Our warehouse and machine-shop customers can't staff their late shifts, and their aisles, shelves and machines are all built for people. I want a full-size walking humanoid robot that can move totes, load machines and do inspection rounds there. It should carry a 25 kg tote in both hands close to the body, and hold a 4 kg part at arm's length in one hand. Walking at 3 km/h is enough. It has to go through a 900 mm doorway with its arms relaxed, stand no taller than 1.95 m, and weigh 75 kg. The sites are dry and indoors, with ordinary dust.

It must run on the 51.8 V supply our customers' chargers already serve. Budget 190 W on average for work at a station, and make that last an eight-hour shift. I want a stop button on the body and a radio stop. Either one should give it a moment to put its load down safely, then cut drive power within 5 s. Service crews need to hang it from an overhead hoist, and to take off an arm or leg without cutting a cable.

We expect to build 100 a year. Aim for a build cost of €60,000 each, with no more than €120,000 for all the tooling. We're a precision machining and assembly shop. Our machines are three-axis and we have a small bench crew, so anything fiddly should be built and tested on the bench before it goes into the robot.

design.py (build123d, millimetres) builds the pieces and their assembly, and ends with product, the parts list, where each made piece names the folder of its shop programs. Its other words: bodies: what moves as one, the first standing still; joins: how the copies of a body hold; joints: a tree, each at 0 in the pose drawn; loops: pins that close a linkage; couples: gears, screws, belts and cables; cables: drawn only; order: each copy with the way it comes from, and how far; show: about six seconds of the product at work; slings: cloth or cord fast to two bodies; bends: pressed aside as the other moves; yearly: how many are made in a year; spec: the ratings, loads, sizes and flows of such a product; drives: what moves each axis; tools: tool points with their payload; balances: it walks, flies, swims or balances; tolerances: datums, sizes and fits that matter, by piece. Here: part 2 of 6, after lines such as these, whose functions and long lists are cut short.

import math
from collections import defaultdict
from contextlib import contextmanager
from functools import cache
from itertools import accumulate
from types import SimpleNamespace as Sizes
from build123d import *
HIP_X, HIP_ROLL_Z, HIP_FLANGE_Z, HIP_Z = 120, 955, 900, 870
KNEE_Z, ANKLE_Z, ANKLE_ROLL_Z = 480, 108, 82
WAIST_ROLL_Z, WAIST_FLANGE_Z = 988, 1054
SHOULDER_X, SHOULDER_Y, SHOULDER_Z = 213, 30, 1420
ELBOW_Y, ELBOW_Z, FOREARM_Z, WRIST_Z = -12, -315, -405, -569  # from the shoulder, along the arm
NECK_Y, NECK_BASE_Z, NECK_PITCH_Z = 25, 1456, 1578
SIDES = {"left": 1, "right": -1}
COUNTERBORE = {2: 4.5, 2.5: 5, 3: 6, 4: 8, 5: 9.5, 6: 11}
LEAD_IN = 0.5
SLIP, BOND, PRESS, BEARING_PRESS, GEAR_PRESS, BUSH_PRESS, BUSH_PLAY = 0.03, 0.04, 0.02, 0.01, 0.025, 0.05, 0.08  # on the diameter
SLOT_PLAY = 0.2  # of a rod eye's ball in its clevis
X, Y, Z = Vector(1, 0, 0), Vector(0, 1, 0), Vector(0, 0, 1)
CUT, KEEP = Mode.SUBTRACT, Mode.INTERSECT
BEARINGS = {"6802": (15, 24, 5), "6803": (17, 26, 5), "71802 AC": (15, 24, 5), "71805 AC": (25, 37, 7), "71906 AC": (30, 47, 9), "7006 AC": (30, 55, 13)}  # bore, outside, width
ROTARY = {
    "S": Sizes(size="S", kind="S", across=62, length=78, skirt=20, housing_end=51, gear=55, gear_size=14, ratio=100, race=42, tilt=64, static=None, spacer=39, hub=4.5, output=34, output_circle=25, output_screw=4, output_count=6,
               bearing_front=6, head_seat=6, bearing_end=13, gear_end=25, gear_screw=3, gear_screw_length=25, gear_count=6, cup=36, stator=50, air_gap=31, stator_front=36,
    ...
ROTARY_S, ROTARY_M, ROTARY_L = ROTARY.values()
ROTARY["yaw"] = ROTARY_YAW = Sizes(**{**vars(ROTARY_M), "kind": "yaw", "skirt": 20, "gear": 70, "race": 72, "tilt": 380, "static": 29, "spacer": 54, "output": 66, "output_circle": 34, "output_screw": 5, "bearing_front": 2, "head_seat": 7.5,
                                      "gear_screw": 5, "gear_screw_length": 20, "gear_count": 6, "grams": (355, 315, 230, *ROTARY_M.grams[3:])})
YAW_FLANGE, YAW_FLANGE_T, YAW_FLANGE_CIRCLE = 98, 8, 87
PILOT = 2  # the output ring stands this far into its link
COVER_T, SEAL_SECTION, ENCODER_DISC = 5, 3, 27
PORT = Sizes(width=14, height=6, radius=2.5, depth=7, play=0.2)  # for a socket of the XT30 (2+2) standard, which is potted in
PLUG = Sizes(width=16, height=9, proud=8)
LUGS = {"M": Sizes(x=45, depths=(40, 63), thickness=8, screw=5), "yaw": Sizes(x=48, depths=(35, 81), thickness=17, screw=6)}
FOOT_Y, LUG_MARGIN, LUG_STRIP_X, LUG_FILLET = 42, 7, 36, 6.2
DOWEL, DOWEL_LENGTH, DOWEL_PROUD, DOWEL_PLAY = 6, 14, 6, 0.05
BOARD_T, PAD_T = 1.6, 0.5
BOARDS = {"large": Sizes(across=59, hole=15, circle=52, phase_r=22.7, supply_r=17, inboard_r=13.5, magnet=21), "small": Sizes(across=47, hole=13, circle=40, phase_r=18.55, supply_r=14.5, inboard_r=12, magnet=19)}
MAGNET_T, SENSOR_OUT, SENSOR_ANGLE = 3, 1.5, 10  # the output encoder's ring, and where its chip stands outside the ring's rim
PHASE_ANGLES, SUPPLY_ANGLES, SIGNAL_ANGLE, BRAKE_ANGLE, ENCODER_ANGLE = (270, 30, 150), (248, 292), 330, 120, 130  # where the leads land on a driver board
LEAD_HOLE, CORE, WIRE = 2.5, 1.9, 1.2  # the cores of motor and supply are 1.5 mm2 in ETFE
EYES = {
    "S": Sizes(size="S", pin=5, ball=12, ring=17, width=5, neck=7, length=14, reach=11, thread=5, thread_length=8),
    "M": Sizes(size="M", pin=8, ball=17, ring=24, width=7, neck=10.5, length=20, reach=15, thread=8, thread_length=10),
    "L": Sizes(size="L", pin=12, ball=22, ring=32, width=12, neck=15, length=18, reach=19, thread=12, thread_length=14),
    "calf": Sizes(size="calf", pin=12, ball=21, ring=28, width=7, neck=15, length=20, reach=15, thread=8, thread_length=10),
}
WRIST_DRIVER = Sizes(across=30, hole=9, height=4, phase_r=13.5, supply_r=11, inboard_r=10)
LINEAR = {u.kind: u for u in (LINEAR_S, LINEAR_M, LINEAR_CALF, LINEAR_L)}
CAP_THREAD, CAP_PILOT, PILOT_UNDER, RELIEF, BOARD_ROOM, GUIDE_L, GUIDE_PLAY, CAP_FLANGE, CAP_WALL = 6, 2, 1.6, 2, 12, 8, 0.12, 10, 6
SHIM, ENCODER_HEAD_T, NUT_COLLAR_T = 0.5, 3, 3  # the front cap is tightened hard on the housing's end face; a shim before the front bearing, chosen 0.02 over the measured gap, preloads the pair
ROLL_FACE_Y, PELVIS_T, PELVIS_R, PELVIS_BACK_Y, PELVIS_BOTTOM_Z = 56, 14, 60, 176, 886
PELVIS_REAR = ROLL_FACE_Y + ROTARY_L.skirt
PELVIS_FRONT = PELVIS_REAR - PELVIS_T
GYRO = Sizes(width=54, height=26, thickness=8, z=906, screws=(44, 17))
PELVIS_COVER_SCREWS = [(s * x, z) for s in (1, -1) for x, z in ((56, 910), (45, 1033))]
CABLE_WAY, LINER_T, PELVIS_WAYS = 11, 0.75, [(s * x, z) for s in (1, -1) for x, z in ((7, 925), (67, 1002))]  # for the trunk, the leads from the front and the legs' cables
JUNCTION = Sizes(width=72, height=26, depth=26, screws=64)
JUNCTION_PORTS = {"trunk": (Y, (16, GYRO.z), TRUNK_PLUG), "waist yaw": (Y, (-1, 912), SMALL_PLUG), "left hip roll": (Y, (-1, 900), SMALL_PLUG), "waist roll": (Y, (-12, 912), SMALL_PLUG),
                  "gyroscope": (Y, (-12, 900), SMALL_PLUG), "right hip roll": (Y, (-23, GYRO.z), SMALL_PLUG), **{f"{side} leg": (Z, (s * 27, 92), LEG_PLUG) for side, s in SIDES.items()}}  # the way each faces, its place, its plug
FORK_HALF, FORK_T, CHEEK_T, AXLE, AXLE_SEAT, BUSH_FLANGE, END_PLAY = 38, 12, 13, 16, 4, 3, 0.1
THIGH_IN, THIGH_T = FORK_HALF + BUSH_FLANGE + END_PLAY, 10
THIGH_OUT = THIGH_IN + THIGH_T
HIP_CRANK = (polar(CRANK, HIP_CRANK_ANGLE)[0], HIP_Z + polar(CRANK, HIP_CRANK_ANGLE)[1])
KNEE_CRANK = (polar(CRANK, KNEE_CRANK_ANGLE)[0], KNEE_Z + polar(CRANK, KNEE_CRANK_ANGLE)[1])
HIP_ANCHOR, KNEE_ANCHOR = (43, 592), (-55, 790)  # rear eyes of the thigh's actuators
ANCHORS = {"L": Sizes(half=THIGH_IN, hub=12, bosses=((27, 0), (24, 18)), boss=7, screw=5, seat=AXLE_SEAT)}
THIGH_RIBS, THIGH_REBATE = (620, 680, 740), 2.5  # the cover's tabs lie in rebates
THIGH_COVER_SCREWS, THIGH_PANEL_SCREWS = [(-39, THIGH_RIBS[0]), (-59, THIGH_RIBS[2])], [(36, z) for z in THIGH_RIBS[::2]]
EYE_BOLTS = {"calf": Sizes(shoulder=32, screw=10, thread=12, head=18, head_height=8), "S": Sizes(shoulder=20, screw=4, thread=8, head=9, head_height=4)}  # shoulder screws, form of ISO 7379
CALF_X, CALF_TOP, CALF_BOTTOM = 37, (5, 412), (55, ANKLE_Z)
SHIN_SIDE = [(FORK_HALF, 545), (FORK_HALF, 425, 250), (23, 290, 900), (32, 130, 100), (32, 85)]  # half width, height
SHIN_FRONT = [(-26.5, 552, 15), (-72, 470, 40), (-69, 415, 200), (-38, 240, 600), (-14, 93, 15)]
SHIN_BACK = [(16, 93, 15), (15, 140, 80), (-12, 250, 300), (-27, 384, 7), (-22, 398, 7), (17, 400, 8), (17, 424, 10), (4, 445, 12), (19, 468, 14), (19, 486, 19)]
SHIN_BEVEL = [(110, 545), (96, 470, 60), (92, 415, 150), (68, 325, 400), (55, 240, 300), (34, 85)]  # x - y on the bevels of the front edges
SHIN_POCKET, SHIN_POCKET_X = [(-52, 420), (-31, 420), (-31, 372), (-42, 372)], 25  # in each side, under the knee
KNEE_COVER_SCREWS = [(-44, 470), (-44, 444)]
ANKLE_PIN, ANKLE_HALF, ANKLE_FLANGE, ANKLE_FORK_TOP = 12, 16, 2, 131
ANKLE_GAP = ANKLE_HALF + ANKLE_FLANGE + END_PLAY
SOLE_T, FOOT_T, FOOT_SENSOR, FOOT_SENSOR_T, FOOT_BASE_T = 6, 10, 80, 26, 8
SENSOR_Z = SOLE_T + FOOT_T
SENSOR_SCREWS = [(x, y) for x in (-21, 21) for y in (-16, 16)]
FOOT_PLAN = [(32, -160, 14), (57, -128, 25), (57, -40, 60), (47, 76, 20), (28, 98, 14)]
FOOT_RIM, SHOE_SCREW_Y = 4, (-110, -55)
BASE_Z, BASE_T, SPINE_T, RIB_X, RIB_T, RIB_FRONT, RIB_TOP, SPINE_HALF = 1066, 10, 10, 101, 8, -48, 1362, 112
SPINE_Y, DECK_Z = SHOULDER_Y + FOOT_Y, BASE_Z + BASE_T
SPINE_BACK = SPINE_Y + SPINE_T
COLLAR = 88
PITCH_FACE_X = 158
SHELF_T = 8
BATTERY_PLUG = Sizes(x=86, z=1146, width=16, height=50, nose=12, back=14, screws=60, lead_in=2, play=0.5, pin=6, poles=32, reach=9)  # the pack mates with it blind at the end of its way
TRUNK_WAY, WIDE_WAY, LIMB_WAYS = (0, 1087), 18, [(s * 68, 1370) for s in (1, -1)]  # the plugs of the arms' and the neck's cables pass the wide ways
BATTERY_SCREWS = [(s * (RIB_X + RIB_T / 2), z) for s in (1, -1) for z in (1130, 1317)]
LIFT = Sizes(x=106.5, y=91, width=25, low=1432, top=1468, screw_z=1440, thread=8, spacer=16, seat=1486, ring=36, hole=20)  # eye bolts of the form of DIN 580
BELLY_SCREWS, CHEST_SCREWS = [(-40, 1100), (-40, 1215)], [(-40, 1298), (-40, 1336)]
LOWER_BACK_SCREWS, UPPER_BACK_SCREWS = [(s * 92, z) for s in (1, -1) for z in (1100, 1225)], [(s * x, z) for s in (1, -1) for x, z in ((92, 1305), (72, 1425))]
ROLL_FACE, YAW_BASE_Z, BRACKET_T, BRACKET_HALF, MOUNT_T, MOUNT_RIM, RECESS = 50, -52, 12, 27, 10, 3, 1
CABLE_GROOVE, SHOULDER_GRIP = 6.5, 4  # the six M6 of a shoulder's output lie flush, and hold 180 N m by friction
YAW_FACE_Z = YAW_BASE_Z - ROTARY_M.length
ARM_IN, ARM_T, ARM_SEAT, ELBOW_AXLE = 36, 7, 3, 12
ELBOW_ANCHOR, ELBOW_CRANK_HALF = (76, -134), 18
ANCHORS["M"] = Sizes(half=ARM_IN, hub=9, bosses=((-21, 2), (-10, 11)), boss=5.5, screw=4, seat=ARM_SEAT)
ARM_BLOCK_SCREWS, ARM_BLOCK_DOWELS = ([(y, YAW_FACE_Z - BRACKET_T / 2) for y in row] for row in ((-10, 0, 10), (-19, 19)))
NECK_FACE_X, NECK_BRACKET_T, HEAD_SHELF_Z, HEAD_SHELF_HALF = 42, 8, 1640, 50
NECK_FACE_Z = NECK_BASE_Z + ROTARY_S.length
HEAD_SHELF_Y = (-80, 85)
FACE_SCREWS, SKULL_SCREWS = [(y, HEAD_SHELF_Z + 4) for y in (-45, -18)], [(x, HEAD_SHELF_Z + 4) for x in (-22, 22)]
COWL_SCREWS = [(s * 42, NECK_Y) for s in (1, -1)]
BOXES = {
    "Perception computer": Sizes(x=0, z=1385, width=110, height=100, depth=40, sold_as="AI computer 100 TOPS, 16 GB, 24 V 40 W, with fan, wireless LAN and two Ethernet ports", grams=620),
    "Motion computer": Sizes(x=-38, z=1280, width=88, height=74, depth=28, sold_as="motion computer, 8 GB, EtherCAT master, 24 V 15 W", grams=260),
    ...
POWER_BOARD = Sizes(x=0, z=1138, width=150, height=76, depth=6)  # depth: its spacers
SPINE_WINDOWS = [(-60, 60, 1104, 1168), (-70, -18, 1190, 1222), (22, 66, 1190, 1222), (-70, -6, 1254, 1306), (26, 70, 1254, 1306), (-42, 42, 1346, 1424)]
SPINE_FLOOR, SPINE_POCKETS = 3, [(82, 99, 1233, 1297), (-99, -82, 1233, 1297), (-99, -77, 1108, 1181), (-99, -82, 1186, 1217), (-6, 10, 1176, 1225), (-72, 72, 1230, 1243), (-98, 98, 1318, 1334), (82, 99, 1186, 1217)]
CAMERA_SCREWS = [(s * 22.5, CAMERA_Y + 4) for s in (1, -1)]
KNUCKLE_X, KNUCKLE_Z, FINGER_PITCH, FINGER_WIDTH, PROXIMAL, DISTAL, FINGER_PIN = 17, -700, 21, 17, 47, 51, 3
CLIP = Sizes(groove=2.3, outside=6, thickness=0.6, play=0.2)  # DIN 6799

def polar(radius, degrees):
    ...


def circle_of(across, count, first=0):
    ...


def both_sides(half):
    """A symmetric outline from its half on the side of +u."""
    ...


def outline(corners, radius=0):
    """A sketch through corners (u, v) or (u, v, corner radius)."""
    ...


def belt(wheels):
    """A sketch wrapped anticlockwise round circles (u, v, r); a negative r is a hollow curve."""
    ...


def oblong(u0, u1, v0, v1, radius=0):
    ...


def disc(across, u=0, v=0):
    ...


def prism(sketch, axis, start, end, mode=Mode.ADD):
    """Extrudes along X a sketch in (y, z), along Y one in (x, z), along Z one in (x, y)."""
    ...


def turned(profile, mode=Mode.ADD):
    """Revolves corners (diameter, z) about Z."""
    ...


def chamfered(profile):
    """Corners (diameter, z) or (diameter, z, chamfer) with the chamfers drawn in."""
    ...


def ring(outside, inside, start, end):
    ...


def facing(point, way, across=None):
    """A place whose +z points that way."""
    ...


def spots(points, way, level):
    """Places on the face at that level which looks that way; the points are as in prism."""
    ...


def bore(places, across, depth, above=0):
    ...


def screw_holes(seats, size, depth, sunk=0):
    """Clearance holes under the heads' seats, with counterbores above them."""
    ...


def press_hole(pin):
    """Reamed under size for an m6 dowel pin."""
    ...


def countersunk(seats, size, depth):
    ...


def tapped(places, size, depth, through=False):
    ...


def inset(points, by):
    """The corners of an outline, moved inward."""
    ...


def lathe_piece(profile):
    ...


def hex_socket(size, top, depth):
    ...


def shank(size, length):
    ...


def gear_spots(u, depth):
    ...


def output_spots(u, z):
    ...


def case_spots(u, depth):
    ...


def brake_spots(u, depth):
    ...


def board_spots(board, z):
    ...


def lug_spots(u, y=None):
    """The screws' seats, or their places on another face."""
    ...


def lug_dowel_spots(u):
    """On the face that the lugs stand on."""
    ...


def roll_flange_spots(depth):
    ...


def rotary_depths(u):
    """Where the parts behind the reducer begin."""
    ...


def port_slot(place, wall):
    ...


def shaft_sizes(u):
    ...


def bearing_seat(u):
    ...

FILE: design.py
def make_circular_spline(size):
    u = ROTARY[size]
    teeth = u.gear_end - 7
    with BuildPart() as spline:
        turned([(u.spacer, -u.bearing_end), (u.gear - SLIP, -u.bearing_end), (u.gear - SLIP, -u.gear_end), (u.cup + 0.3, -u.gear_end), (u.cup + 0.3, -teeth), (u.spacer, -teeth)])
        if u is ROTARY_YAW:
            turned(ring(YAW_FLANGE, u.gear - 2, -u.skirt, -u.bearing_end))
        if u.race > u.spacer:
            bore([Pos(0, 0, -u.bearing_end)], u.race + 0.2, 0.5)
        screw_holes(gear_spots(u, u.bearing_end), u.gear_screw, u.gear_end)
    return spline.part


def make_flexspline(size):
    u = ROTARY[size]
    hub, top = min(u.output, u.cup) - 12, -u.bearing_end
    return lathe_piece([(u.tube + 1, top), (hub, top), (hub, top - 1.5), (u.cup, top - 1.5), (u.cup, 0.5 - u.gear_end), (u.cup - 1.2, 0.5 - u.gear_end), (u.cup - 1.2, top - 2.1),
                        (hub, top - 2.1), (hub, top - 3), (u.tube + 1, top - 3)])


def hub_front(u):
    """The wave generator's front face, under which the shaft seal sits."""
    return u.hub + LEAD_IN + SEAL_SECTION - u.gear_end


def make_wave_generator(size):
    u = ROTARY[size]
    hub, end, front, seal = shaft_sizes(u).ends, -u.gear_end, hub_front(u), u.tube + 2 * SEAL_SECTION
    return lathe_piece(chamfered([(hub, front - SEAL_SECTION), (seal, front - SEAL_SECTION), (seal, front, 0.3), (seal + 3, front), (seal + 3, end + 7), (u.cup - 1.5, end + 7), (u.cup - 1.5, end + 1),
                                  (hub + 3, end + 1), (hub + 3, end), (hub, end)]))


def make_rotary_stator(size):
    u = ROTARY[size]
    return lathe_piece(ring(u.stator - BOND, u.air_gap + 0.5, 3 - u.housing_end, -u.stator_front))


def make_rotary_rotor(size):
    u = ROTARY[size]
    return lathe_piece(ring(u.air_gap - 0.5, shaft_sizes(u).rotor, 3.5 - u.housing_end, -u.stator_front - 0.5))


def make_brake_body(size):
    u = ROTARY[size]
    front, hub = -rotary_depths(u).brake, shaft_sizes(u).ends + 4.5
    with BuildPart() as brake:
        turned([(hub, front), (u.brake, front), (u.brake, front - u.brake_width), (hub, front - u.brake_width), (hub, front - 3.7), (u.brake - 3, front - 3.7), (u.brake - 3, front - 2.3), (hub, front - 2.3)])
        prism(belt([(x, 0, 3.3) for x, _ in circle_of(u.brake_circle, 2)]) - disc(u.brake - 2), Z, front - 2, front)
        screw_holes(brake_spots(u, 2 - front), 3, 2)
    return brake.part


def make_brake_disc(size):
    u = ROTARY[size]
    front, inside = -rotary_depths(u).brake, shaft_sizes(u).ends
    return lathe_piece([(inside, front), (inside + 4, front), (inside + 4, front - 2.5), (u.brake - 4, front - 2.5), (u.brake - 4, front - 3.5), (inside + 4, front - 3.5),
                        (inside + 4, front - u.brake_width), (inside, front - u.brake_width)])


def make_magnet_ring(outside, inside):
    return lathe_piece(ring(outside, inside, -MAGNET_T, 0))


def make_code_disc(size):
    return lathe_piece(ring(ENCODER_DISC, shaft_sizes(ROTARY[size]).ends, -1, 0))


def make_read_head(size):
    """It stands on the brake and looks at the code disc."""
    hole, room = shaft_sizes(ROTARY[size]).ends + 1, ENCODER_DISC + 1
    return lathe_piece([(room, 0), (room + 3, 0), (room + 3, -2.6), (hole, -2.6), (hole, -1.5), (room, -1.5)])


def make_lip_seal(size):
    """One in the wave generator keeps the reducer's grease out of the rotor shaft's bore, one in the cover keeps dirt out; both run on the cable tube."""
    u = ROTARY[size]
    return lathe_piece(ring(u.tube + 2 * SEAL_SECTION + 0.1, u.tube, -SEAL_SECTION, 0))


def make_angle_plug():
    """A keyed socket in an actuator's wall, with the moulded plug of its lead."""
    x, y = (PORT.width - PORT.play) / 2, (PORT.height - PORT.play) / 2
    with BuildPart() as plug:
        prism(oblong(-x, x, -y, y, PORT.radius - PORT.play / 2), Z, -PORT.depth, 1)
        prism(oblong(-PLUG.width / 2, PLUG.width / 2, -PLUG.height / 2, PLUG.height / 2, 3), Z, 0.1, PLUG.proud)
        fillet(plug.faces().sort_by(Axis.Z)[-1].edges(), 2)
    return plug.part


def driver_blank(board, thickness):
    b = BOARDS[board]
    with BuildPart() as blank:
        turned(ring(b.across, b.hole, 0, thickness))
        bore(board_spots(board, thickness), 2.7, thickness)
    return blank.part


def make_driver_board(board):
    return driver_blank(board, BOARD_T)


def make_thermal_pad(board):
    return driver_blank(board, PAD_T)


# ---------------------------------------------------------------- Roller screw actuators


def linear_stations(u):
    """Where the parts of a linear actuator lie along it."""
    eye, (journal, _, width) = EYES[u.eye], BEARINGS[u.bearing]
    floor = eye.reach + eye.thread_length + 1
    tube = floor + BOARD_ROOM
    nut_end = tube - 2 + u.stroke + u.rollers + 4
    stator = tube + 2 + width + 6
    return Sizes(floor=floor, tube=tube, rear_bearing=tube + 2, stator=stator, nut=tube - 2, nut_end=nut_end, tube_end=nut_end - BEARINGS[u.thrust][2], end=nut_end + 2 + GUIDE_L + u.nose,
                 nut_bore=journal - (3 if u.size == "S" else 5), nut_outside=journal + 2.5)


def linear_port(u):
    return facing((0, -u.cap / 2, linear_stations(u).floor + BOARD_ROOM / 2), -Y)


def cap_spots(u, z):
    return spots(circle_of(u.cap - CAP_WALL, u.cap_count, 45 * (u.cap_count == 4)), -Z, z)


def lead_radius(u):
    """The motor's leads pass the rear bearing there."""
    return (BEARINGS[u.bearing][1] + u.stator) / 4


def threaded_end(u, z):
    """The pilot, thread and relief at the front of the housing, from its end face inward."""
    pilot, first, last = u.thread - PILOT_UNDER, z - CAP_PILOT, z - CAP_PILOT - CAP_THREAD
    return [(pilot - SLIP, z, 0.3), (pilot - SLIP, first), (u.thread, first - 0.8), (u.thread, last), (pilot, last), (pilot, last - RELIEF), (u.across, last - RELIEF)]


def threaded_mouth(u, z):
    """The mating inside of the front cap, from its shoulder to its mouth."""
    pilot, first, mouth = u.thread - PILOT_UNDER, z - CAP_PILOT + 0.3, z - CAP_PILOT - CAP_THREAD - RELIEF + 0.3
    return [(pilot, z), (pilot, first), (u.thread + 0.4, first), (u.thread + 0.4, first - RELIEF), (u.thread, first - RELIEF), (u.thread, mouth), (u.cap, mouth, 1)]


def linear_housing_profile(u):
    s, (seat, width) = linear_stations(u), bearing_seat(u)
    spigot = u.cap - 2 * CAP_WALL - SLIP
    return chamfered([(seat - 3, s.nut), (spigot, s.nut, 0.3), (spigot, s.tube), (u.cap, s.tube, 0.3), (u.cap, s.tube + CAP_FLANGE, 1), (u.across, s.tube + CAP_FLANGE),
                      *threaded_end(u, s.tube_end)[::-1], (u.stator, s.tube_end, 0.3), (u.stator, s.stator), (u.stator - 1, s.stator),
                      (u.stator - 1, s.rear_bearing + width), (seat, s.rear_bearing + width, LEAD_IN), (seat, s.rear_bearing), (seat - 3, s.rear_bearing)])


def make_linear_housing(kind):
    u = LINEAR[kind]
    s = linear_stations(u)
    with BuildPart() as housing:
        turned(linear_housing_profile(u))
        tapped(cap_spots(u, s.tube), u.cap_screw, 7)
        bore(spots([polar(lead_radius(u), a) for a in PHASE_ANGLES], -Z, s.nut), LEAD_HOLE, s.stator - s.nut - 1)
    return housing.part


def rear_cap_profile(u):
    s, eye, room = linear_stations(u), EYES[u.eye], u.cap - 2 * CAP_WALL
    return chamfered([(u.cell, eye.reach), (u.cell + 10, eye.reach), (u.cap, s.floor - 2), (u.cap, s.tube, 0.3), (room, s.tube, 0.3), (room, s.floor), (u.cell, s.floor)])


def make_rear_cap(kind):
    u = LINEAR[kind]
    s = linear_stations(u)
    with BuildPart() as cap:
        turned(rear_cap_profile(u))
        if u.board:
            tapped(board_spots(u.board, s.floor), 2.5, 4.5)
        screw_holes(cap_spots(u, s.floor - 2), u.cap_screw, BOARD_ROOM + 2)
        bore(cap_spots(u, s.floor - 2), COUNTERBORE[u.cap_screw] + 0.5, 0, 8)
        port_slot(linear_port(u), CAP_WALL)
    return cap.part


def front_cap_profile(u):
    s, seat = linear_stations(u), BEARINGS[u.thrust][1] + PRESS
    nose, guide = (u.cap - 16 if u.nose > 20 else u.rod + 14), s.end - GUIDE_L
    floor = guide if u.nose > 20 else guide - u.nose  # a short nose is solid round its bush, down to the nut's room
    return chamfered([(seat, s.tube_end, LEAD_IN), *threaded_mouth(u, s.tube_end), (u.cap, s.nut_end - 1), (u.cap - 12, s.nut_end + 5), (nose, s.nut_end + 5), (nose, s.end, 1),
                      (u.rod + 4, s.end, LEAD_IN), (u.rod + 4, floor), (seat - u.shoulder, floor), (seat - u.shoulder, s.nut_end + SHIM), (seat, s.nut_end + SHIM)])


def flats_length(u):
    """From the front cap's tip: a long nose has the flats itself."""
    s = linear_stations(u)
    return 12 if u.nose > 20 else s.end - s.tube_end - 2


def make_front_cap(kind):
    u = LINEAR[kind]
    end = linear_stations(u).end
    with BuildPart() as cap:
        turned(front_cap_profile(u))
        for s in SIDES.values():
            prism(oblong(s * u.spanner / 2, s * u.cap, -u.cap, u.cap), Z, end - flats_length(u), end, CUT)
    return cap.part


def shim_sizes(u):
    outside = BEARINGS[u.thrust][1]
    return outside - 0.1, outside - u.shoulder - 1


def make_preload_shim(kind):
    return lathe_piece(ring(*shim_sizes(LINEAR[kind]), 0, SHIM))


def rod_section(u, play=0):
    """Two flats keep the rod from turning with the nut, and take the spanner."""
    return disc(u.rod + play) & oblong(-(u.flats + play) / 2, (u.flats + play) / 2, -u.rod, u.rod)


def make_guide_bush(kind):
    u = LINEAR[kind]
    with BuildPart() as bush:
        turned([(0, -GUIDE_L), (u.rod + 4 + BUSH_PRESS, -GUIDE_L), (u.rod + 4 + BUSH_PRESS, 0), (u.rod + 7, 0), (u.rod + 7, 1), (0, 1)])
        prism(rod_section(u, GUIDE_PLAY), Z, -GUIDE_L, 1, CUT)
    return bush.part


def make_screw_nut(kind):
    u = LINEAR[kind]
    s, (journal, _, width) = linear_stations(u), BEARINGS[u.bearing]
    journal, shoulder = journal + BEARING_PRESS, s.rear_bearing + width
    with BuildPart() as nut:
        turned([(u.rod + 1, s.nut), (journal, s.nut), (journal, shoulder), (s.nut_outside, shoulder), (s.nut_outside, s.tube_end), (journal, s.tube_end), (journal, s.nut_end),
                (u.rod + 1, s.nut_end), (u.rod + 1, s.nut_end - 2), (s.nut_bore, s.nut_end - 2), (s.nut_bore, s.nut + 2), (u.rod + 1, s.nut + 2)])
        turned(ring(u.collar, s.nut_bore, s.tube_end - NUT_COLLAR_T, s.tube_end))
    return nut.part


def make_screw_rod(kind, shortest):
    """The screw with its caged rollers, drawn fully home."""
    u = LINEAR[kind]
    s, eye = linear_stations(u), EYES[u.eye]
    tail, tip = s.nut + 2, shortest - eye.reach - u.stem
    with BuildPart() as rod:
        turned([(0, tail), (s.nut_bore - 0.1, tail), (s.nut_bore - 0.1, tail + u.rollers), (0, tail + u.rollers)])
        prism(rod_section(u), Z, tail + u.rollers, tip)
        bore([Pos(0, 0, tip)], eye.thread, eye.thread_length + 2)
    return rod.part


def make_linear_stator(kind):
    u = LINEAR[kind]
    return lathe_piece(ring(u.stator - BOND, u.air_gap + 0.5, 0, u.stator_length))


def make_linear_rotor(kind):
    u = LINEAR[kind]
    return lathe_piece(ring(u.air_gap - 0.5, linear_stations(u).nut_outside + BOND, 1, u.stator_length - 1))


def make_turn_counter(kind):
    """The encoder's head, on the housing's rear face."""
    rim = BEARINGS[LINEAR[kind].bearing][1]
    return lathe_piece([(rim + 1, 0), (rim + 1, -ENCODER_HEAD_T - 0.4), (10, -ENCODER_HEAD_T - 0.4), (10, -0.4), (rim - 3, -0.4), (rim - 3, 0)])


def make_load_cell(kind):
    u = LINEAR[kind]
    eye = EYES[u.eye]
    return lathe_piece([(eye.thread, eye.reach), (u.cell, eye.reach), (u.cell, eye.reach + eye.thread_length + 0.6), (eye.thread, eye.reach + eye.thread_length + 0.6)])


def make_rod_eye(size, stem=0):
    """The ring lies about X, the shank points along +Z. A long stem has a sleeve and a hexagon."""
    e = EYES[size]
    seat = e.reach + stem
    with BuildPart() as eye:
        prism(disc(e.ring), X, -e.width / 2, e.width / 2)
        turned([(0, e.ball / 2), (e.width - 1, e.ball / 2), (e.width - 1, e.ring / 2 - 1), (e.thread + 3, e.reach - 1.5), (e.thread + 3, seat), (e.thread, seat),
                (e.thread, seat + e.thread_length), (0, seat + e.thread_length)])
        if stem:
            turned(chamfered([(0, 20), (15, 20, 1.5), (15, 36, 1.5), (0, 36)]))
            with BuildSketch() as hexagon:
                RegularPolygon(7, 6, major_radius=False)
            prism(hexagon.sketch, Z, seat - 6, seat)
        Sphere(e.ball / 2 + 0.05, rotation=(0, 90, 0), mode=CUT)
    return eye.part


def make_eye_ball(size):
    e = EYES[size]
    with BuildPart() as ball:
        Sphere(e.ball / 2, rotation=(0, 90, 0))
        prism(disc(e.neck), X, -e.length / 2, e.length / 2)
        prism(disc(e.ring), X, -e.length / 2, e.length / 2, KEEP)
        prism(disc(e.pin), X, -e.length, e.length, CUT)
    return ball.part


def make_wrist_driver():
    return lathe_piece(ring(WRIST_DRIVER.across, WRIST_DRIVER.hole, 0, WRIST_DRIVER.height))


# ---------------------------------------------------------------- Faces that meet the actuators

OWN_SCREWS, ELBOW_OWN_SCREWS = (0, 4), (4, 7)  # the cover screws that stay in an actuator which is mounted by its back


def output_seats(u, frame, grip):
    return [frame * p for p in output_spots(u, PILOT + grip)]


def output_face(u, frame, grip, sunk):
    """The pilot recess, bolt circle and cable hole of a link on an output."""
    bore([frame * Pos(0, 0, PILOT)], u.output, PILOT)
    bore([frame], u.tube - 2, 0, PILOT + grip + sunk)
    screw_holes(output_seats(u, frame, grip), u.output_screw, grip, sunk)


def mount_seats(u, frame, grip, own=OWN_SCREWS):
    return [frame * p for k, p in enumerate(case_spots(u, u.length + grip)) if k not in own]


def mount_face(u, frame, grip, own=OWN_SCREWS):
    """The recess and bolt circle for an actuator's back; the heads of its own cover screws clock it."""
    bore([frame * Pos(0, 0, -u.length)], u.across + 0.05, 0, RECESS)
    bore([frame * Pos(0, 0, -u.length)], u.tube + 1, grip)
    screw_holes(mount_seats(u, frame, grip, own), 3, grip)
    bore([frame * case_spots(u, u.length)[k] * Rot(180, 0, 0) for k in own], 6, 3.5)


def ports_of(ports, level):
    """The place and the plug of each port; level gives the face that looks its way."""
    return {name: (spots([at], way, level(way))[0], plug) for name, (way, at, plug) in ports.items()}


def mated_plugs(ports, sunk=1):
    for place, plug in ports.values():
        extrude(place * Pos(0, 0, -sunk) * oblong(-plug.width / 2, plug.width / 2, -plug.height / 2, plug.height / 2, 1.5), amount=plug.proud + sunk)


def side_spots(points, half):
    return spots(points, X, half) + spots(points, -X, -half)


def clevis_half(size):
    return (EYES[size].length + SLOT_PLAY) / 2


def bolt_pilot(size):
    """Deeper than the shoulder goes, so that the head clamps the ball."""
    return EYE_BOLTS[size].shoulder - EYES[size].length + 0.3


def eye_bolt_holes(places, size):
    b = EYE_BOLTS[size]
    bore(places, EYES[size].pin, bolt_pilot(size))
    tapped(places, b.screw, b.shoulder - EYES[size].length + b.thread + (3 if size == "calf" else 1), through=size == "calf")


def make_eye_bolt(size):
    pin, b = EYES[size].pin, EYE_BOLTS[size]
    with BuildPart() as bolt:
        turned([*shank(b.screw, b.shoulder + b.thread), (b.screw, -b.shoulder), (pin - 0.02, -b.shoulder), (pin - 0.02, 0), (b.head, 0), (b.head, b.head_height - 0.5), (b.head - 1, b.head_height), (0, b.head_height)])
        hex_socket(pin / 2, b.head_height, 0.6 * b.head_height)
    return bolt.part


def make_dowel(across, length):
    return lathe_piece(chamfered([(0, 0), (across, 0, across / 10), (across, length, across / 10), (0, length)]))


def make_hinge_pin(grip):
    near = -grip - CLIP.play
    far = near - CLIP.thickness - 0.05
    return lathe_piece(chamfered([(0, far - 1), (FINGER_PIN, far - 1, 0.3), (FINGER_PIN, far), (CLIP.groove, far), (CLIP.groove, near), (FINGER_PIN, near), (FINGER_PIN, 0), (5, 0), (5, 1, 0.3), (0, 1)]))


def make_clip():
    with BuildPart() as clip:
        prism(disc(CLIP.outside) - disc(CLIP.groove) - outline([(0, 0.9), (4, 1.5), (4, -1.5), (0, -0.9)]), Z, 0, CLIP.thickness)
    return clip.part


def make_bush(inside, outside, length, flange):
    """As sold: the press takes 0.03 off its bore."""
    return lathe_piece(chamfered([(inside + BUSH_PLAY, -length), (outside + BUSH_PRESS, -length, LEAD_IN), (outside + BUSH_PRESS, 0), (outside + 2 * flange, 0), (outside + 2 * flange, flange), (inside + BUSH_PLAY, flange, 0.3)]))


def axle_profile(across, half, stock=0):
    return chamfered([(0, -half), *[(across - PRESS + 2 * stock, z, LEAD_IN + stock) for z in (-half, half)], (0, half)])


def make_axle(across, half, screw):
    with BuildPart() as axle:
        turned(axle_profile(across, half))
        tapped([facing((0, 0, s * half), Z * s) for s in (1, -1)], screw, 2.25 * screw)
    return axle.part


def make_anchor_block(size):
    """A cross member with the clevis for an actuator's rear eye."""
    a, e = ANCHORS[size], EYES[size]
    wheels = [(0, 0, a.hub), *[(*b, a.boss) for b in sorted(a.bosses, key=lambda b: math.atan2(b[1], b[0]))]]
    toward = math.copysign(1, a.bosses[0][0])
    with BuildPart() as block:
        prism(belt(wheels), X, -a.half, a.half)
        prism(oblong(-clevis_half(size), clevis_half(size), -toward * 40, toward * (e.ring / 2 + 2), 4), Z, -20, 30, CUT)
        bore(spots([(0, 0)], X, a.half), e.pin, 2 * a.half)
        tapped(side_spots(a.bosses, a.half), a.screw, 2.5 * a.screw)
    return block.part


# ---------------------------------------------------------------- Pelvis

ROLL_FRAMES = [facing((x, ROLL_FACE_Y, z), -Y, across) for x, z, across in ((HIP_X, HIP_ROLL_Z, -Z), (-HIP_X, HIP_ROLL_Z, Z), (0, WAIST_ROLL_Z, X))]
GYRO_SCREWS = [(s * GYRO.screws[0] / 2, GYRO.z + t * GYRO.screws[1] / 2) for s in (1, -1) for t in (1, -1)]
JUNCTION_SCREWS = [(s * JUNCTION.screws / 2, GYRO.z) for s in (1, -1)]
SOCKETS = {"Hip junction": ports_of(JUNCTION_PORTS, lambda way: PELVIS_REAR + JUNCTION.depth if way.Y else GYRO.z + JUNCTION.height / 2),
           "Gyroscope": ports_of({"lead": (X, (PELVIS_FRONT - GYRO.thickness / 2, GYRO.z), Sizes(width=5, height=7, proud=6))}, lambda way: GYRO.width / 2)}


def pelvis_outline(wall=0):
    top, low, r = WAIST_ROLL_Z + PELVIS_R, HIP_ROLL_Z - PELVIS_R, 8
    half = [(34, PELVIS_BOTTOM_Z + r, r), (52, low - r, -r), (HIP_X, HIP_ROLL_Z, PELVIS_R), (PELVIS_R + r, HIP_ROLL_Z + PELVIS_R + r, -r), (PELVIS_R - 18, top - 18, 18)]
    return belt([(u, v, radius - wall) for u, v, radius in both_sides(half)])


def make_pelvis_frame():
    with BuildPart() as frame:
        prism(pelvis_outline(), Y, PELVIS_FRONT, PELVIS_REAR)
        for f in ROLL_FRAMES:
            bore([f], ROTARY_L.gear, ROTARY_L.skirt)
            tapped([f * p for p in roll_flange_spots(ROTARY_L.skirt)], 4, PELVIS_T, through=True)
        tapped(spots(GYRO_SCREWS, -Y, PELVIS_FRONT), 2.5, PELVIS_T, through=True)
        tapped(spots(PELVIS_COVER_SCREWS + JUNCTION_SCREWS, Y, PELVIS_REAR), 3, 7)
        bore(spots(PELVIS_WAYS, Y, PELVIS_REAR), CABLE_WAY, PELVIS_T)
    return frame.part


def carrier_output(depth):
    return facing((0, ROLL_FACE_Y, -depth), -Y)


def make_yaw_carrier(depth):
    """In the frame of the yaw actuator that it carries; the roll axis lies so deep behind that output."""
    u, lugs, r = ROTARY_YAW, LUGS["yaw"], 6
    wide, near, far = lugs.x + LUG_MARGIN - r, LUG_MARGIN - lugs.depths[0] - r, r - lugs.depths[1] - LUG_MARGIN
    with BuildPart() as carrier:
        prism(belt([(wide, far, r), (wide, near, r), (0, max(-depth, -60), 35), (-wide, near, r), (-wide, far, r), (0, -depth, 35)]), Y, FOOT_Y, ROLL_FACE_Y)
        output_face(ROTARY_L, carrier_output(depth), 5.5, 6.5)
        tapped(lug_spots(u, FOOT_Y), lugs.screw, ROLL_FACE_Y - FOOT_Y, through=True)
        bore(lug_dowel_spots(u), press_hole(DOWEL), ROLL_FACE_Y - FOOT_Y)
        prism(oblong(-60, 60, -u.skirt - YAW_FLANGE_T - 0.5, 0), Y, FOOT_Y, YAW_FLANGE / 2 + 0.5, CUT)
    return carrier.part


def make_gyroscope():
    with BuildPart() as gyro:
        prism(oblong(-GYRO.width / 2, GYRO.width / 2, GYRO.z - GYRO.height / 2, GYRO.z + GYRO.height / 2, 4), Y, PELVIS_FRONT - GYRO.thickness, PELVIS_FRONT)
        screw_holes(spots(GYRO_SCREWS, -Y, PELVIS_FRONT - 6), 2.5, 6, 3)
        mated_plugs(SOCKETS["Gyroscope"])
    return gyro.part


def make_hip_junction():
    """It lies under the cable ways, and its ports face the back and the top; drawn with its plugs."""
    j = JUNCTION
    with BuildPart() as junction:
        prism(oblong(-j.width / 2, j.width / 2, GYRO.z - j.height / 2, GYRO.z + j.height / 2, 2), Y, PELVIS_REAR, PELVIS_REAR + j.depth)
        mated_plugs(SOCKETS["Hip junction"])
        screw_holes(spots(JUNCTION_SCREWS, Y, PELVIS_REAR + 6), 3, 6, j.depth - 6)
    return junction.part


# ---------------------------------------------------------------- Legs

HIP_YAW = facing((0, 0, HIP_FLANGE_Z), -Z, -X)
ANCHOR_FRAMES = [Pos(0, *KNEE_ANCHOR), Pos(0, *HIP_ANCHOR) * Rot(180, 0, 0)]

def make_hip_fork():
    top, under, inner, eye = HIP_FLANGE_Z, HIP_FLANGE_Z - FORK_T, FORK_HALF - CHEEK_T, clevis_half("L")
    with BuildPart() as fork:
        prism(belt([(0, HIP_Z, 18), (33, top - 4, 4), (-33, top - 4, 4)]), X, -FORK_HALF, FORK_HALF)
        prism(belt([(*HIP_CRANK, 14), (33, top - 4, 4), (10, top - 4, 4), (0, HIP_Z, 18)]), X, -inner, inner)
        prism(oblong(-inner, inner, 800, under, 6.2), Y, -40, 20, CUT)
        prism(oblong(-eye, eye, 800, under, 4.5), Y, 0, 70, CUT)
        output_face(ROTARY_YAW, HIP_YAW, FORK_T - PILOT, 0)
        bore([HIP_YAW], 18, 0, FORK_T)
        bore(spots([(0, HIP_Z)], X, FORK_HALF), AXLE + 6, 2 * FORK_HALF)
        bore(spots([HIP_CRANK], X, inner), press_hole(EYES["L"].pin), 2 * inner)
    return fork.part


def anchor_screw_points(size, frames):
    return [tuple((f * Pos(0, *b)).position)[1:] for f in frames for b in ANCHORS[size].bosses]


@cache
def make_thigh_plate():
    low, middle, high = THIGH_RIBS
    pockets = [[(-14, high + 5), (56, high + 5), (56, 764), (18, 838), (-14, 838)], [(-59, high + 5), (-20, high + 5), (-20, 772), (-63, 772)],
               [(-50, middle + 5), (-3, middle + 5), (-3, high - 5), (-58, high - 5)], [(3, middle + 5), (54, middle + 5), (55, high - 5), (3, high - 5)],
               [(-40, low + 5), (-3, low + 5), (-3, middle - 5), (-48, middle - 5)], [(3, low + 5), (53, low + 5), (54, middle - 5), (3, middle - 5)],
               [(-20, 504), (20, 504), (34, 556), (4, 562), (4, low - 5), (-38, low - 5)]]
    pivots = {AXLE: [(0, HIP_Z), (0, KNEE_Z)], EYES["L"].pin: [HIP_ANCHOR, KNEE_ANCHOR]}
    with BuildPart() as plate:
        prism(belt([(0, KNEE_Z, 22), (*HIP_ANCHOR, 16), (48, 765, 15), (0, HIP_Z, 24), (-40, HIP_Z - 18, -12), (*KNEE_ANCHOR, 19)]), X, THIGH_IN, THIGH_OUT)  # the hollow clears the yaw bearing
        for pocket in pockets:
            prism(outline(pocket, 5.5), X, THIGH_IN + 2, THIGH_OUT, CUT)
        for y, z in THIGH_COVER_SCREWS:
            prism(oblong(y - 30, y + 8, z - 7, z + 7, 5.5), X, THIGH_OUT - THIGH_REBATE, THIGH_OUT, CUT)
        for across, points in pivots.items():
            bore(spots(points, -X, THIGH_IN), across, AXLE_SEAT)
            countersunk(spots(points, X, THIGH_OUT), 6, THIGH_T)
        countersunk(spots(anchor_screw_points("L", ANCHOR_FRAMES), X, THIGH_OUT), 5, THIGH_T)
        tapped(spots(THIGH_COVER_SCREWS + THIGH_PANEL_SCREWS, X, THIGH_OUT), 3, THIGH_T, through=True)
    return plate.part


def make_shin():
    eye, lug = clevis_half("L"), CALF_X - EYES["calf"].length / 2
    with BuildPart() as shin:
        prism(outline(SHIN_FRONT + SHIN_BACK), X, -FORK_HALF, FORK_HALF)
        prism(outline(both_sides(SHIN_SIDE)), Y, -100, 50, KEEP)
        for s in SIDES.values():
            edge = [(c / math.sqrt(2), *rest) for c, *rest in SHIN_BEVEL]
            diagonal = Plane(origin=(0, 0, 0), x_dir=(s, -1, 0), z_dir=(-1, -s, 0))
            extrude(diagonal * outline([*edge, (120, 85), (120, 545)]), amount=120, both=True, mode=CUT)
            prism(oblong(-26, 40, 350, 440, 7), X, s * lug, s * 45, CUT)
            prism(outline([(-36, 450), (-18, 450), (-24, 480), (-14, 502), (-36, 502)], 5.5), X, s * 5, s * 45, CUT)
            prism(outline(SHIN_POCKET, 5.2), X, s * SHIN_POCKET_X, s * 45, CUT)
            bore(spots([KNEE_CRANK], X * s, s * 20), 24, 0, 20)
        prism(oblong(-eye, eye, KNEE_Z + 16, 560, 5.5), Y, -90, 60, CUT)
        prism(oblong(-ANKLE_GAP, ANKLE_GAP, 60, ANKLE_FORK_TOP, 4.5), Y, -40, 40, CUT)
        for z0, z1, half, floor in ((142, 190, 23, -13), (195, 240, 20, -26), (245, 300, 19, -35), (305, 378, 19, -45)):
            prism(oblong(-half, half, z0, z1, 6.5), Y, floor, 30, CUT)
        prism(oblong(-18, 18, 430, 460, 6.5), Y, -12, 30, CUT)
        prism(oblong(-21, 21, 429, 490, 10.5), Y, -100, -41, CUT)  # under the knee cover
        bore(spots([(0, KNEE_Z)], X, FORK_HALF), AXLE + 6, 2 * FORK_HALF)
        bore(spots([KNEE_CRANK], X, FORK_HALF), press_hole(EYES["L"].pin), 2 * FORK_HALF)
        bore(spots([(0, ANKLE_Z)], X, FORK_HALF), press_hole(ANKLE_PIN), 2 * FORK_HALF)
        eye_bolt_holes(side_spots([CALF_TOP], lug), "calf")
        tapped(side_spots(KNEE_COVER_SCREWS, FORK_HALF), 3, 7)
    return shin.part


def make_ankle_cross():
    r = ANKLE_PIN / 2 + 6
    with BuildPart() as cross:
        prism(outline([(ANKLE_HALF, 60), (ANKLE_HALF, 96, 6), (r, ANKLE_Z + r, 10), (-r, ANKLE_Z + r, 10), (-ANKLE_HALF, 96, 6), (-ANKLE_HALF, 60)]), X, -ANKLE_HALF, ANKLE_HALF)
        prism(outline([(ANKLE_HALF, 130), (-ANKLE_HALF, 130), (-ANKLE_HALF, 94, 6), (-r, ANKLE_ROLL_Z - r, 10), (r, ANKLE_ROLL_Z - r, 10), (ANKLE_HALF, 94, 6)]), Y, -20, 20, KEEP)
        bore(spots([(0, ANKLE_Z)], X, ANKLE_HALF) + spots([(0, ANKLE_ROLL_Z)], Y, ANKLE_HALF), ANKLE_PIN + 4, 2 * ANKLE_HALF)
    return cross.part


def make_heel_bracket():
    base, lug, (y, z) = SENSOR_Z + FOOT_SENSOR_T, CALF_X - EYES["calf"].length / 2, CALF_BOTTOM
    deck, top, outer = base + FOOT_BASE_T, ANKLE_ROLL_Z + 11, ANKLE_GAP + 10
    with BuildPart() as bracket:
        prism(outline([(-outer, base), (40, base, 6), (y + 9.3, z - 3.6), (y - 8.5, z + 5.2), (34, top, 6), (ANKLE_GAP, top, 2), (ANKLE_GAP, deck + 8, 5.5), (-ANKLE_GAP, deck + 8, 5.5),
                       (-ANKLE_GAP, top, 2), (-outer, top, 4)]), X, -12, 12)
        prism(oblong(-outer, outer, base, deck), X, -lug, lug)
        prism(disc(21, y, z), X, -lug, lug)
        screw_holes(spots(SENSOR_SCREWS, Z, deck), 5, FOOT_BASE_T)
        bore(spots([(0, ANKLE_ROLL_Z)], -Y, -outer), press_hole(ANKLE_PIN), 100)
        eye_bolt_holes(side_spots([CALF_BOTTOM], lug), "calf")
    return bracket.part


def make_force_sensor(across, height, points, screw, inner=()):
    with BuildPart() as sensor:
        turned(chamfered([(0, 0), (across, 0, 1), (across, height / 2 - 0.5), (across - 2, height / 2 - 0.5), (across - 2, height / 2 + 0.5), (across, height / 2 + 0.5), (across, height, 1), (0, height)]))
        bore(spots(points, Z, height), screw, height)
        if inner:
            screw_holes(spots(inner, Z, 5), 3, 5, height)
    return sensor.part


def shoe_seats():
    return side_spots([(y, SOLE_T + FOOT_T / 2) for y in SHOE_SCREW_Y], FOOT_PLAN[1][0] - FOOT_RIM)


def make_foot_plate():
    with BuildPart() as plate:
        prism(outline([(x, y, max(r - FOOT_RIM, 8)) for x, y, r in inset(both_sides(FOOT_PLAN), FOOT_RIM)]), Z, SOLE_T, SENSOR_Z)
        for s in SIDES.values():
            for pocket in ([(3, -148), (26, -148), (38, -128), (38, -98), (3, -98)], [(3, -93), (38, -93), (38, -42), (3, -42)], [(3, 42), (37, 42), (35, 72), (22, 86), (3, 86)]):
                prism(outline([(s * x, y) for x, y in pocket], 5.5), Z, SOLE_T + 2.5, SENSOR_Z, CUT)
        countersunk(spots(SENSOR_SCREWS, -Z, SOLE_T), 5, FOOT_T)
        tapped(shoe_seats(), 3, 7)
    return plate.part


def make_sole():
    with BuildPart() as sole:
        prism(outline(both_sides(FOOT_PLAN)), Z, 0, SOLE_T)
        bore(spots(SENSOR_SCREWS, Z, SOLE_T), 12, SOLE_T)
    return sole.part


# ---------------------------------------------------------------- Torso

WAIST_YAW = Pos(0, 0, WAIST_FLANGE_Z)
PITCH_FRAMES = {s: facing((s * PITCH_FACE_X, SHOULDER_Y, SHOULDER_Z), X * s, -Z * s) for s in SIDES.values()}
NECK_YAW = Pos(0, NECK_Y, NECK_FACE_Z)
NECK_PITCH = facing((NECK_FACE_X, NECK_Y, NECK_PITCH_Z), X, -Y)
BASE_SCREWS = [(s * (RIB_X + RIB_T / 2), y) for s in (1, -1) for y in (-25, 15, 55)] + [(x, SPINE_Y + SPINE_T / 2) for x in (-72, -24, 24, 72)]
RIB_SCREWS = [(s * (RIB_X + RIB_T / 2), z) for s in (1, -1) for z in (1120, 1240, 1345)]
SHELF_SCREWS = [(x, SPINE_Y + SPINE_T / 2) for x in (-36, 0, 36)]
BATTERY_PLUG_SCREWS = [(BATTERY_PLUG.x, BATTERY_PLUG.z + s * BATTERY_PLUG.screws / 2) for s in (1, -1)]
WAIST_GRIP = DECK_Z - WAIST_FLANGE_Z - PILOT


def battery_plug_outline(margin, ears=0):
    c = BATTERY_PLUG
    return oblong(c.x - c.width / 2 - margin, c.x + c.width / 2 + margin, c.z - c.height / 2 - margin - ears, c.z + c.height / 2 + margin + ears, 5 + margin)


def battery_poles(y):
    """The two main contacts; those for charging and on/off are left undrawn."""
    c = BATTERY_PLUG
    return spots([(c.x, c.z + s * c.poles / 2) for s in (1, -1)], Y, y)


def collar_profile():
    u, top = ROTARY_YAW, BASE_Z - WAIST_FLANGE_Z
    return chamfered([(u.tube - 2, PILOT), (u.output, PILOT), (u.output, 0, LEAD_IN), (COLLAR, 0, LEAD_IN), (COLLAR, top - 0.3, LEAD_IN),
                      (u.output - SLIP, top - 0.3), (u.output - SLIP, top + PILOT, LEAD_IN), (u.tube - 2, top + PILOT)])


def make_waist_collar():
    with BuildPart() as collar:
        turned(collar_profile())
        screw_holes(output_spots(ROTARY_YAW, BASE_Z - WAIST_FLANGE_Z + PILOT), ROTARY_YAW.output_screw, BASE_Z - WAIST_FLANGE_Z)
    return collar.part


def make_torso_base():
    with BuildPart() as base:
        prism(outline(both_sides([(SPINE_HALF - 1, RIB_FRONT, 10), (SPINE_HALF, SPINE_BACK, 3)])), Z, BASE_Z, DECK_Z)
        for s in SIDES.values():
            for pocket in ([(46, -38), (94, -38), (94, 8), (46, 8)], [(44, 18), (94, 18), (94, 64), (14, 64), (14, 46)]):
                prism(outline([(s * x, y) for x, y in pocket], 6.5), Z, BASE_Z + 3, DECK_Z, CUT)
        output_face(ROTARY_YAW, Pos(0, 0, BASE_Z), BASE_T - PILOT, 0)
        countersunk(spots(BASE_SCREWS, -Z, BASE_Z), 4, BASE_T)
    return base.part


def make_torso_rib():
    """The same on both sides."""
    with BuildPart() as rib:
        prism(outline([(RIB_FRONT, DECK_Z), (SPINE_Y, DECK_Z), (SPINE_Y, RIB_TOP), (RIB_FRONT, RIB_TOP, 25)]), X, 0, RIB_T)
        for window in ([(-30, 1140), (56, 1140), (56, 1222)], [(-30, 1158), (52, 1236), (-30, 1312)], [(56, 1250), (56, 1326), (-26, 1326)], [(-28, 1094), (56, 1094), (56, 1113), (-28, 1113)],
                       [(-26, 1336), (52, 1336), (52, 1352), (-26, 1352)]):
            prism(outline(window, 6.5), X, 0, RIB_T, CUT)
        tapped(spots([(RIB_T / 2, z) for _, z in BATTERY_SCREWS[:2]], -Y, RIB_FRONT), 4, 11)
        tapped(spots(BELLY_SCREWS + CHEST_SCREWS, X, RIB_T), 3, RIB_T, through=True)
        tapped(spots([(RIB_T / 2, y) for _, y in BASE_SCREWS[:3]], -Z, DECK_Z), 4, 11)
        tapped(spots([(RIB_T / 2, z) for _, z in RIB_SCREWS[:3]], Y, SPINE_Y), 4, 11)
    return rib.part


def make_spine_plate():
    top, shelf = SHOULDER_Z + LUGS["M"].x + LUG_MARGIN, NECK_BASE_Z - SHELF_T
    half = [(SPINE_HALF, DECK_Z), (SPINE_HALF, 1352, 8), (125, 1366, 6), (125, top, 7), (86, top, 5), (64, shelf, 8)]
    with BuildPart() as spine:
        prism(outline(both_sides(half)), Y, SPINE_Y, SPINE_BACK)
        for window in SPINE_WINDOWS:
            prism(oblong(*window, 6.5), Y, SPINE_Y, SPINE_BACK, CUT)
        for pocket in SPINE_POCKETS:
            prism(oblong(*pocket, 5.5), Y, SPINE_Y + SPINE_FLOOR, SPINE_BACK, CUT)
        prism(battery_plug_outline(BATTERY_PLUG.play), Y, SPINE_Y, SPINE_BACK, CUT)
        for f in PITCH_FRAMES.values():
            tapped([f * p for p in lug_spots(ROTARY_M, FOOT_Y)], LUGS["M"].screw, SPINE_T, through=True)
            bore([f * p for p in lug_dowel_spots(ROTARY_M)], press_hole(DOWEL), SPINE_T)
        tapped([Pos(s * LIFT.x, 0, 0) * p for s in SIDES.values() for p in lift_seats(SPINE_BACK)], 5, SPINE_T, through=True)
        screw_holes(spots(RIB_SCREWS, Y, SPINE_BACK), 4, SPINE_T)
        bore(spots([TRUNK_WAY], Y, SPINE_BACK), CABLE_WAY, SPINE_T)
        bore(spots(LIMB_WAYS, Y, SPINE_BACK), WIDE_WAY, SPINE_T)
        tapped(spots(LOWER_BACK_SCREWS + UPPER_BACK_SCREWS + BATTERY_PLUG_SCREWS + [p for box in (*BOXES.values(), POWER_BOARD) for p in box_screws(box)], Y, SPINE_BACK), 3, SPINE_T, through=True)
        tapped(spots(BASE_SCREWS[6:], -Z, DECK_Z) + spots(SHELF_SCREWS, Z, shelf), 4, 11)
    return spine.part


def lift_seats(y):
    return spots([(x, LIFT.screw_z) for x in (-6, 6)], Y, y)


def make_lifting_block():
    with BuildPart() as block:
        prism(oblong(-LIFT.width / 2, LIFT.width / 2, LIFT.low, LIFT.top, 2), Y, SPINE_BACK, 2 * LIFT.y - SPINE_BACK)
        screw_holes(lift_seats(SPINE_BACK + 12), 5, 12, 10)
        tapped(spots([(0, LIFT.y)], Z, LIFT.top), LIFT.thread, 15)
    return block.part


def make_lifting_eye():
    """Its collar's underside is z = 0."""
    length, section_ = LIFT.seat - LIFT.top + 12, (LIFT.ring - LIFT.hole) / 2
    with BuildPart() as eye:
        turned([*shank(LIFT.thread, length), (LIFT.thread, 0), (LIFT.hole, 0), (LIFT.hole, 2), (LIFT.hole - 8, 6), (0, 6)])
        with Locations((0, 0, LIFT.ring / 2 + 0.5)):
            Torus((LIFT.ring - section_) / 2, section_ / 2, rotation=(90, 0, 0))
    return eye.part


def make_neck_shelf():
    with BuildPart() as shelf:
        prism(outline(both_sides([(26, NECK_Y - 36, 10), (50, NECK_Y - 8, 10), (50, SPINE_BACK, 3)])), Z, NECK_BASE_Z - SHELF_T, NECK_BASE_Z + RECESS)
        mount_face(ROTARY_S, NECK_YAW, SHELF_T)
        screw_holes(spots(SHELF_SCREWS, Z, NECK_BASE_Z - 3), 4, SHELF_T, 5)
        tapped(spots(COWL_SCREWS, Z, NECK_BASE_Z + RECESS), 3, SHELF_T + RECESS, through=True)
    return shelf.part


def make_neck_bracket():
    back, r = NECK_FACE_X - ROTARY_S.length, ROTARY_S.across / 2 + MOUNT_RIM
    outer, half = back - NECK_BRACKET_T, 21
    with BuildPart() as bracket:
        prism(belt([(0, NECK_Y, half), (outer, NECK_Y + half, 0), (outer, NECK_Y - half, 0)]), Z, NECK_FACE_Z, NECK_FACE_Z + 10)
        prism(belt([(NECK_Y - half - 7, NECK_FACE_Z + 10, -7), (NECK_Y - half, NECK_FACE_Z, 0), (NECK_Y + half, NECK_FACE_Z, 0), (NECK_Y + half + 7, NECK_FACE_Z + 10, -7),
                    (NECK_Y, NECK_PITCH_Z, r)]), X, outer, back + RECESS)
        output_face(ROTARY_S, NECK_YAW, 4, 4)
        prism(oblong(0, 30, NECK_Y - 3.5, NECK_Y + 3.5), Z, NECK_FACE_Z + 4, NECK_FACE_Z + 10, CUT)
        mount_face(ROTARY_S, NECK_PITCH, NECK_BRACKET_T)
    return bracket.part


HEAD_CHEEK_SCREWS = [(NECK_FACE_X + NECK_BRACKET_T / 2, NECK_Y + y) for y in (-22, 22)]


def make_head_cheek():
    with BuildPart() as cheek:
        prism(belt([(NECK_Y, NECK_PITCH_Z, 21), (NECK_Y + 30, HEAD_SHELF_Z, 0), (NECK_Y - 30, HEAD_SHELF_Z, 0)]), X, NECK_FACE_X, NECK_FACE_X + NECK_BRACKET_T)
        prism(oblong(NECK_Y - 14, NECK_Y + 14, 1606, 1630, 6.5), X, NECK_FACE_X, NECK_FACE_X + NECK_BRACKET_T, CUT)
        output_face(ROTARY_S, NECK_PITCH, NECK_BRACKET_T - PILOT, 0)
        tapped(spots(HEAD_CHEEK_SCREWS, Z, HEAD_SHELF_Z), 4, 10)
    return cheek.part


def make_head_shelf():
    top, (front, back) = HEAD_SHELF_Z + SHELF_T, HEAD_SHELF_Y
    with BuildPart() as shelf:
        prism(outline(both_sides([(34, front, 6), (HEAD_SHELF_HALF, front + 22, 8), (HEAD_SHELF_HALF, back - 26, 8), (30, back, 6)])), Z, HEAD_SHELF_Z, top)
        for window in ((-38, 38, -52, -8), (-26, 26, 44, 72), (-12, 12, 2, 34)):
            prism(oblong(*window, 6.5), Z, HEAD_SHELF_Z, top, CUT)
        screw_holes(spots(HEAD_CHEEK_SCREWS, Z, top), 4, SHELF_T)
        screw_holes(spots(CAMERA_SCREWS, -Z, HEAD_SHELF_Z), 3, SHELF_T)
        tapped(side_spots(FACE_SCREWS, HEAD_SHELF_HALF) + spots(SKULL_SCREWS, Y, back), 3, 7)
    return shelf.part


# ---------------------------------------------------------------- Arms

ARM_PITCH = facing((PITCH_FACE_X - SHOULDER_X, 0, 0), X, -Z)
ARM_ROLL = facing((0, -ROLL_FACE, 0), -Y)
ARM_YAW = facing((0, 0, YAW_FACE_Z), -Z, -X)
FOREARM_ROLL = facing((0, 0, FOREARM_Z), -Z, -X)
MOUNT_R = ROTARY_M.across / 2 + MOUNT_RIM
ROLL_OUTPUT = ARM_ROLL * Rot(0, 0, 30)
CAP_SCREW_Z = YAW_BASE_Z + 3.5
CAP_FRONT_SEATS = spots([(-7, CAP_SCREW_Z)], X, MOUNT_R) + spots([(20, CAP_SCREW_Z)], -Y, -ROLL_FACE - BRACKET_T)
CAP_REAR_SEATS = spots([(7, CAP_SCREW_Z)], X, MOUNT_R) + spots([(0, CAP_SCREW_Z)], Y, MOUNT_R)
ELBOW_ANCHOR_FRAME = Pos(0, *ELBOW_ANCHOR)
YOKE_BASE_Z = FOREARM_Z + ROTARY_S.length
YOKE_TAB_Y = ROTARY_S.across / 2 + 9


@cache
def make_shoulder_bracket():
    face, back, r = PITCH_FACE_X - SHOULDER_X, ROTARY_M.length - ROLL_FACE, BRACKET_HALF
    with BuildPart() as bracket:
        prism(belt([(0, 0, r), (back + MOUNT_T, -r, 0), (back + MOUNT_T, r, 0)]), X, face, face + BRACKET_T)
        prism(belt([(0, 0, MOUNT_R), (face + BRACKET_T, r, 0), (face, r, 0), (face, -r, 0), (face + BRACKET_T, -r, 0)]), Y, back - RECESS, back + MOUNT_T)
        output_face(ROTARY_M, ARM_PITCH, SHOULDER_GRIP, BRACKET_T - PILOT - SHOULDER_GRIP)
        mount_face(ROTARY_M, ARM_ROLL, MOUNT_T)
        prism(oblong(-CABLE_GROOVE / 2, CABLE_GROOVE / 2, 0, 2 * r), X, face + 4, face + BRACKET_T, CUT)
        prism(oblong(0, MOUNT_R + 5, -CABLE_GROOVE / 2, CABLE_GROOVE / 2).rotate(Axis.Z, 135), Y, back + 4, back + MOUNT_T, CUT)
    return bracket.part


def make_shoulder_yoke():
    front, low, half = -ROLL_FACE - BRACKET_T, YAW_BASE_Z - RECESS, 30
    plan = [(half, front), (half, 4 - ROLL_FACE, 11), (MOUNT_R, -24, 12), (MOUNT_R, 22, 12), (22, MOUNT_R, 12)]
    with BuildPart() as yoke:
        prism(belt([(0, 0, half), (-half, low, 0), (half, low, 0)]), Y, front, -ROLL_FACE)
        prism(outline(both_sides(plan)), Z, low, YAW_BASE_Z + MOUNT_T)
        output_face(ROTARY_M, ROLL_OUTPUT, SHOULDER_GRIP, BRACKET_T - PILOT - SHOULDER_GRIP)
        mount_face(ROTARY_M, ARM_YAW, MOUNT_T)
        prism(oblong(-CABLE_GROOVE / 2, CABLE_GROOVE / 2, YAW_BASE_Z + 10, 0), Y, front, front + 8, CUT)
        prism(oblong(-CABLE_GROOVE / 2, CABLE_GROOVE / 2, -35, 0, 3.2), Z, YAW_BASE_Z + 4, YAW_BASE_Z + MOUNT_T, CUT)
        prism(disc(CABLE_GROOVE + 0.5, 0, -44.5), Z, low, YAW_BASE_Z + MOUNT_T, CUT)
        prism(oblong(-7, 7, YAW_BASE_Z + 4, YAW_BASE_Z + 17, 4.5), Y, front, -30, CUT)
        tapped([*CAP_FRONT_SEATS, *CAP_REAR_SEATS, *spots([(-7, CAP_SCREW_Z), (7, CAP_SCREW_Z)], -X, -MOUNT_R), *spots([(-20, CAP_SCREW_Z)], -Y, front)], 3, 7)
    return yoke.part


def make_arm_block():
    with BuildPart() as block:
        prism(oblong(-ARM_IN, ARM_IN, -27, 25, 2), Z, YAW_FACE_Z - BRACKET_T, YAW_FACE_Z)
        output_face(ROTARY_M, ARM_YAW, BRACKET_T - PILOT, 0)
        tapped(side_spots(ARM_BLOCK_SCREWS, ARM_IN), 4, 10)
        bore(side_spots(ARM_BLOCK_DOWELS, ARM_IN), press_hole(DOWEL), DOWEL_LENGTH - DOWEL_PROUD + 2)
    return block.part
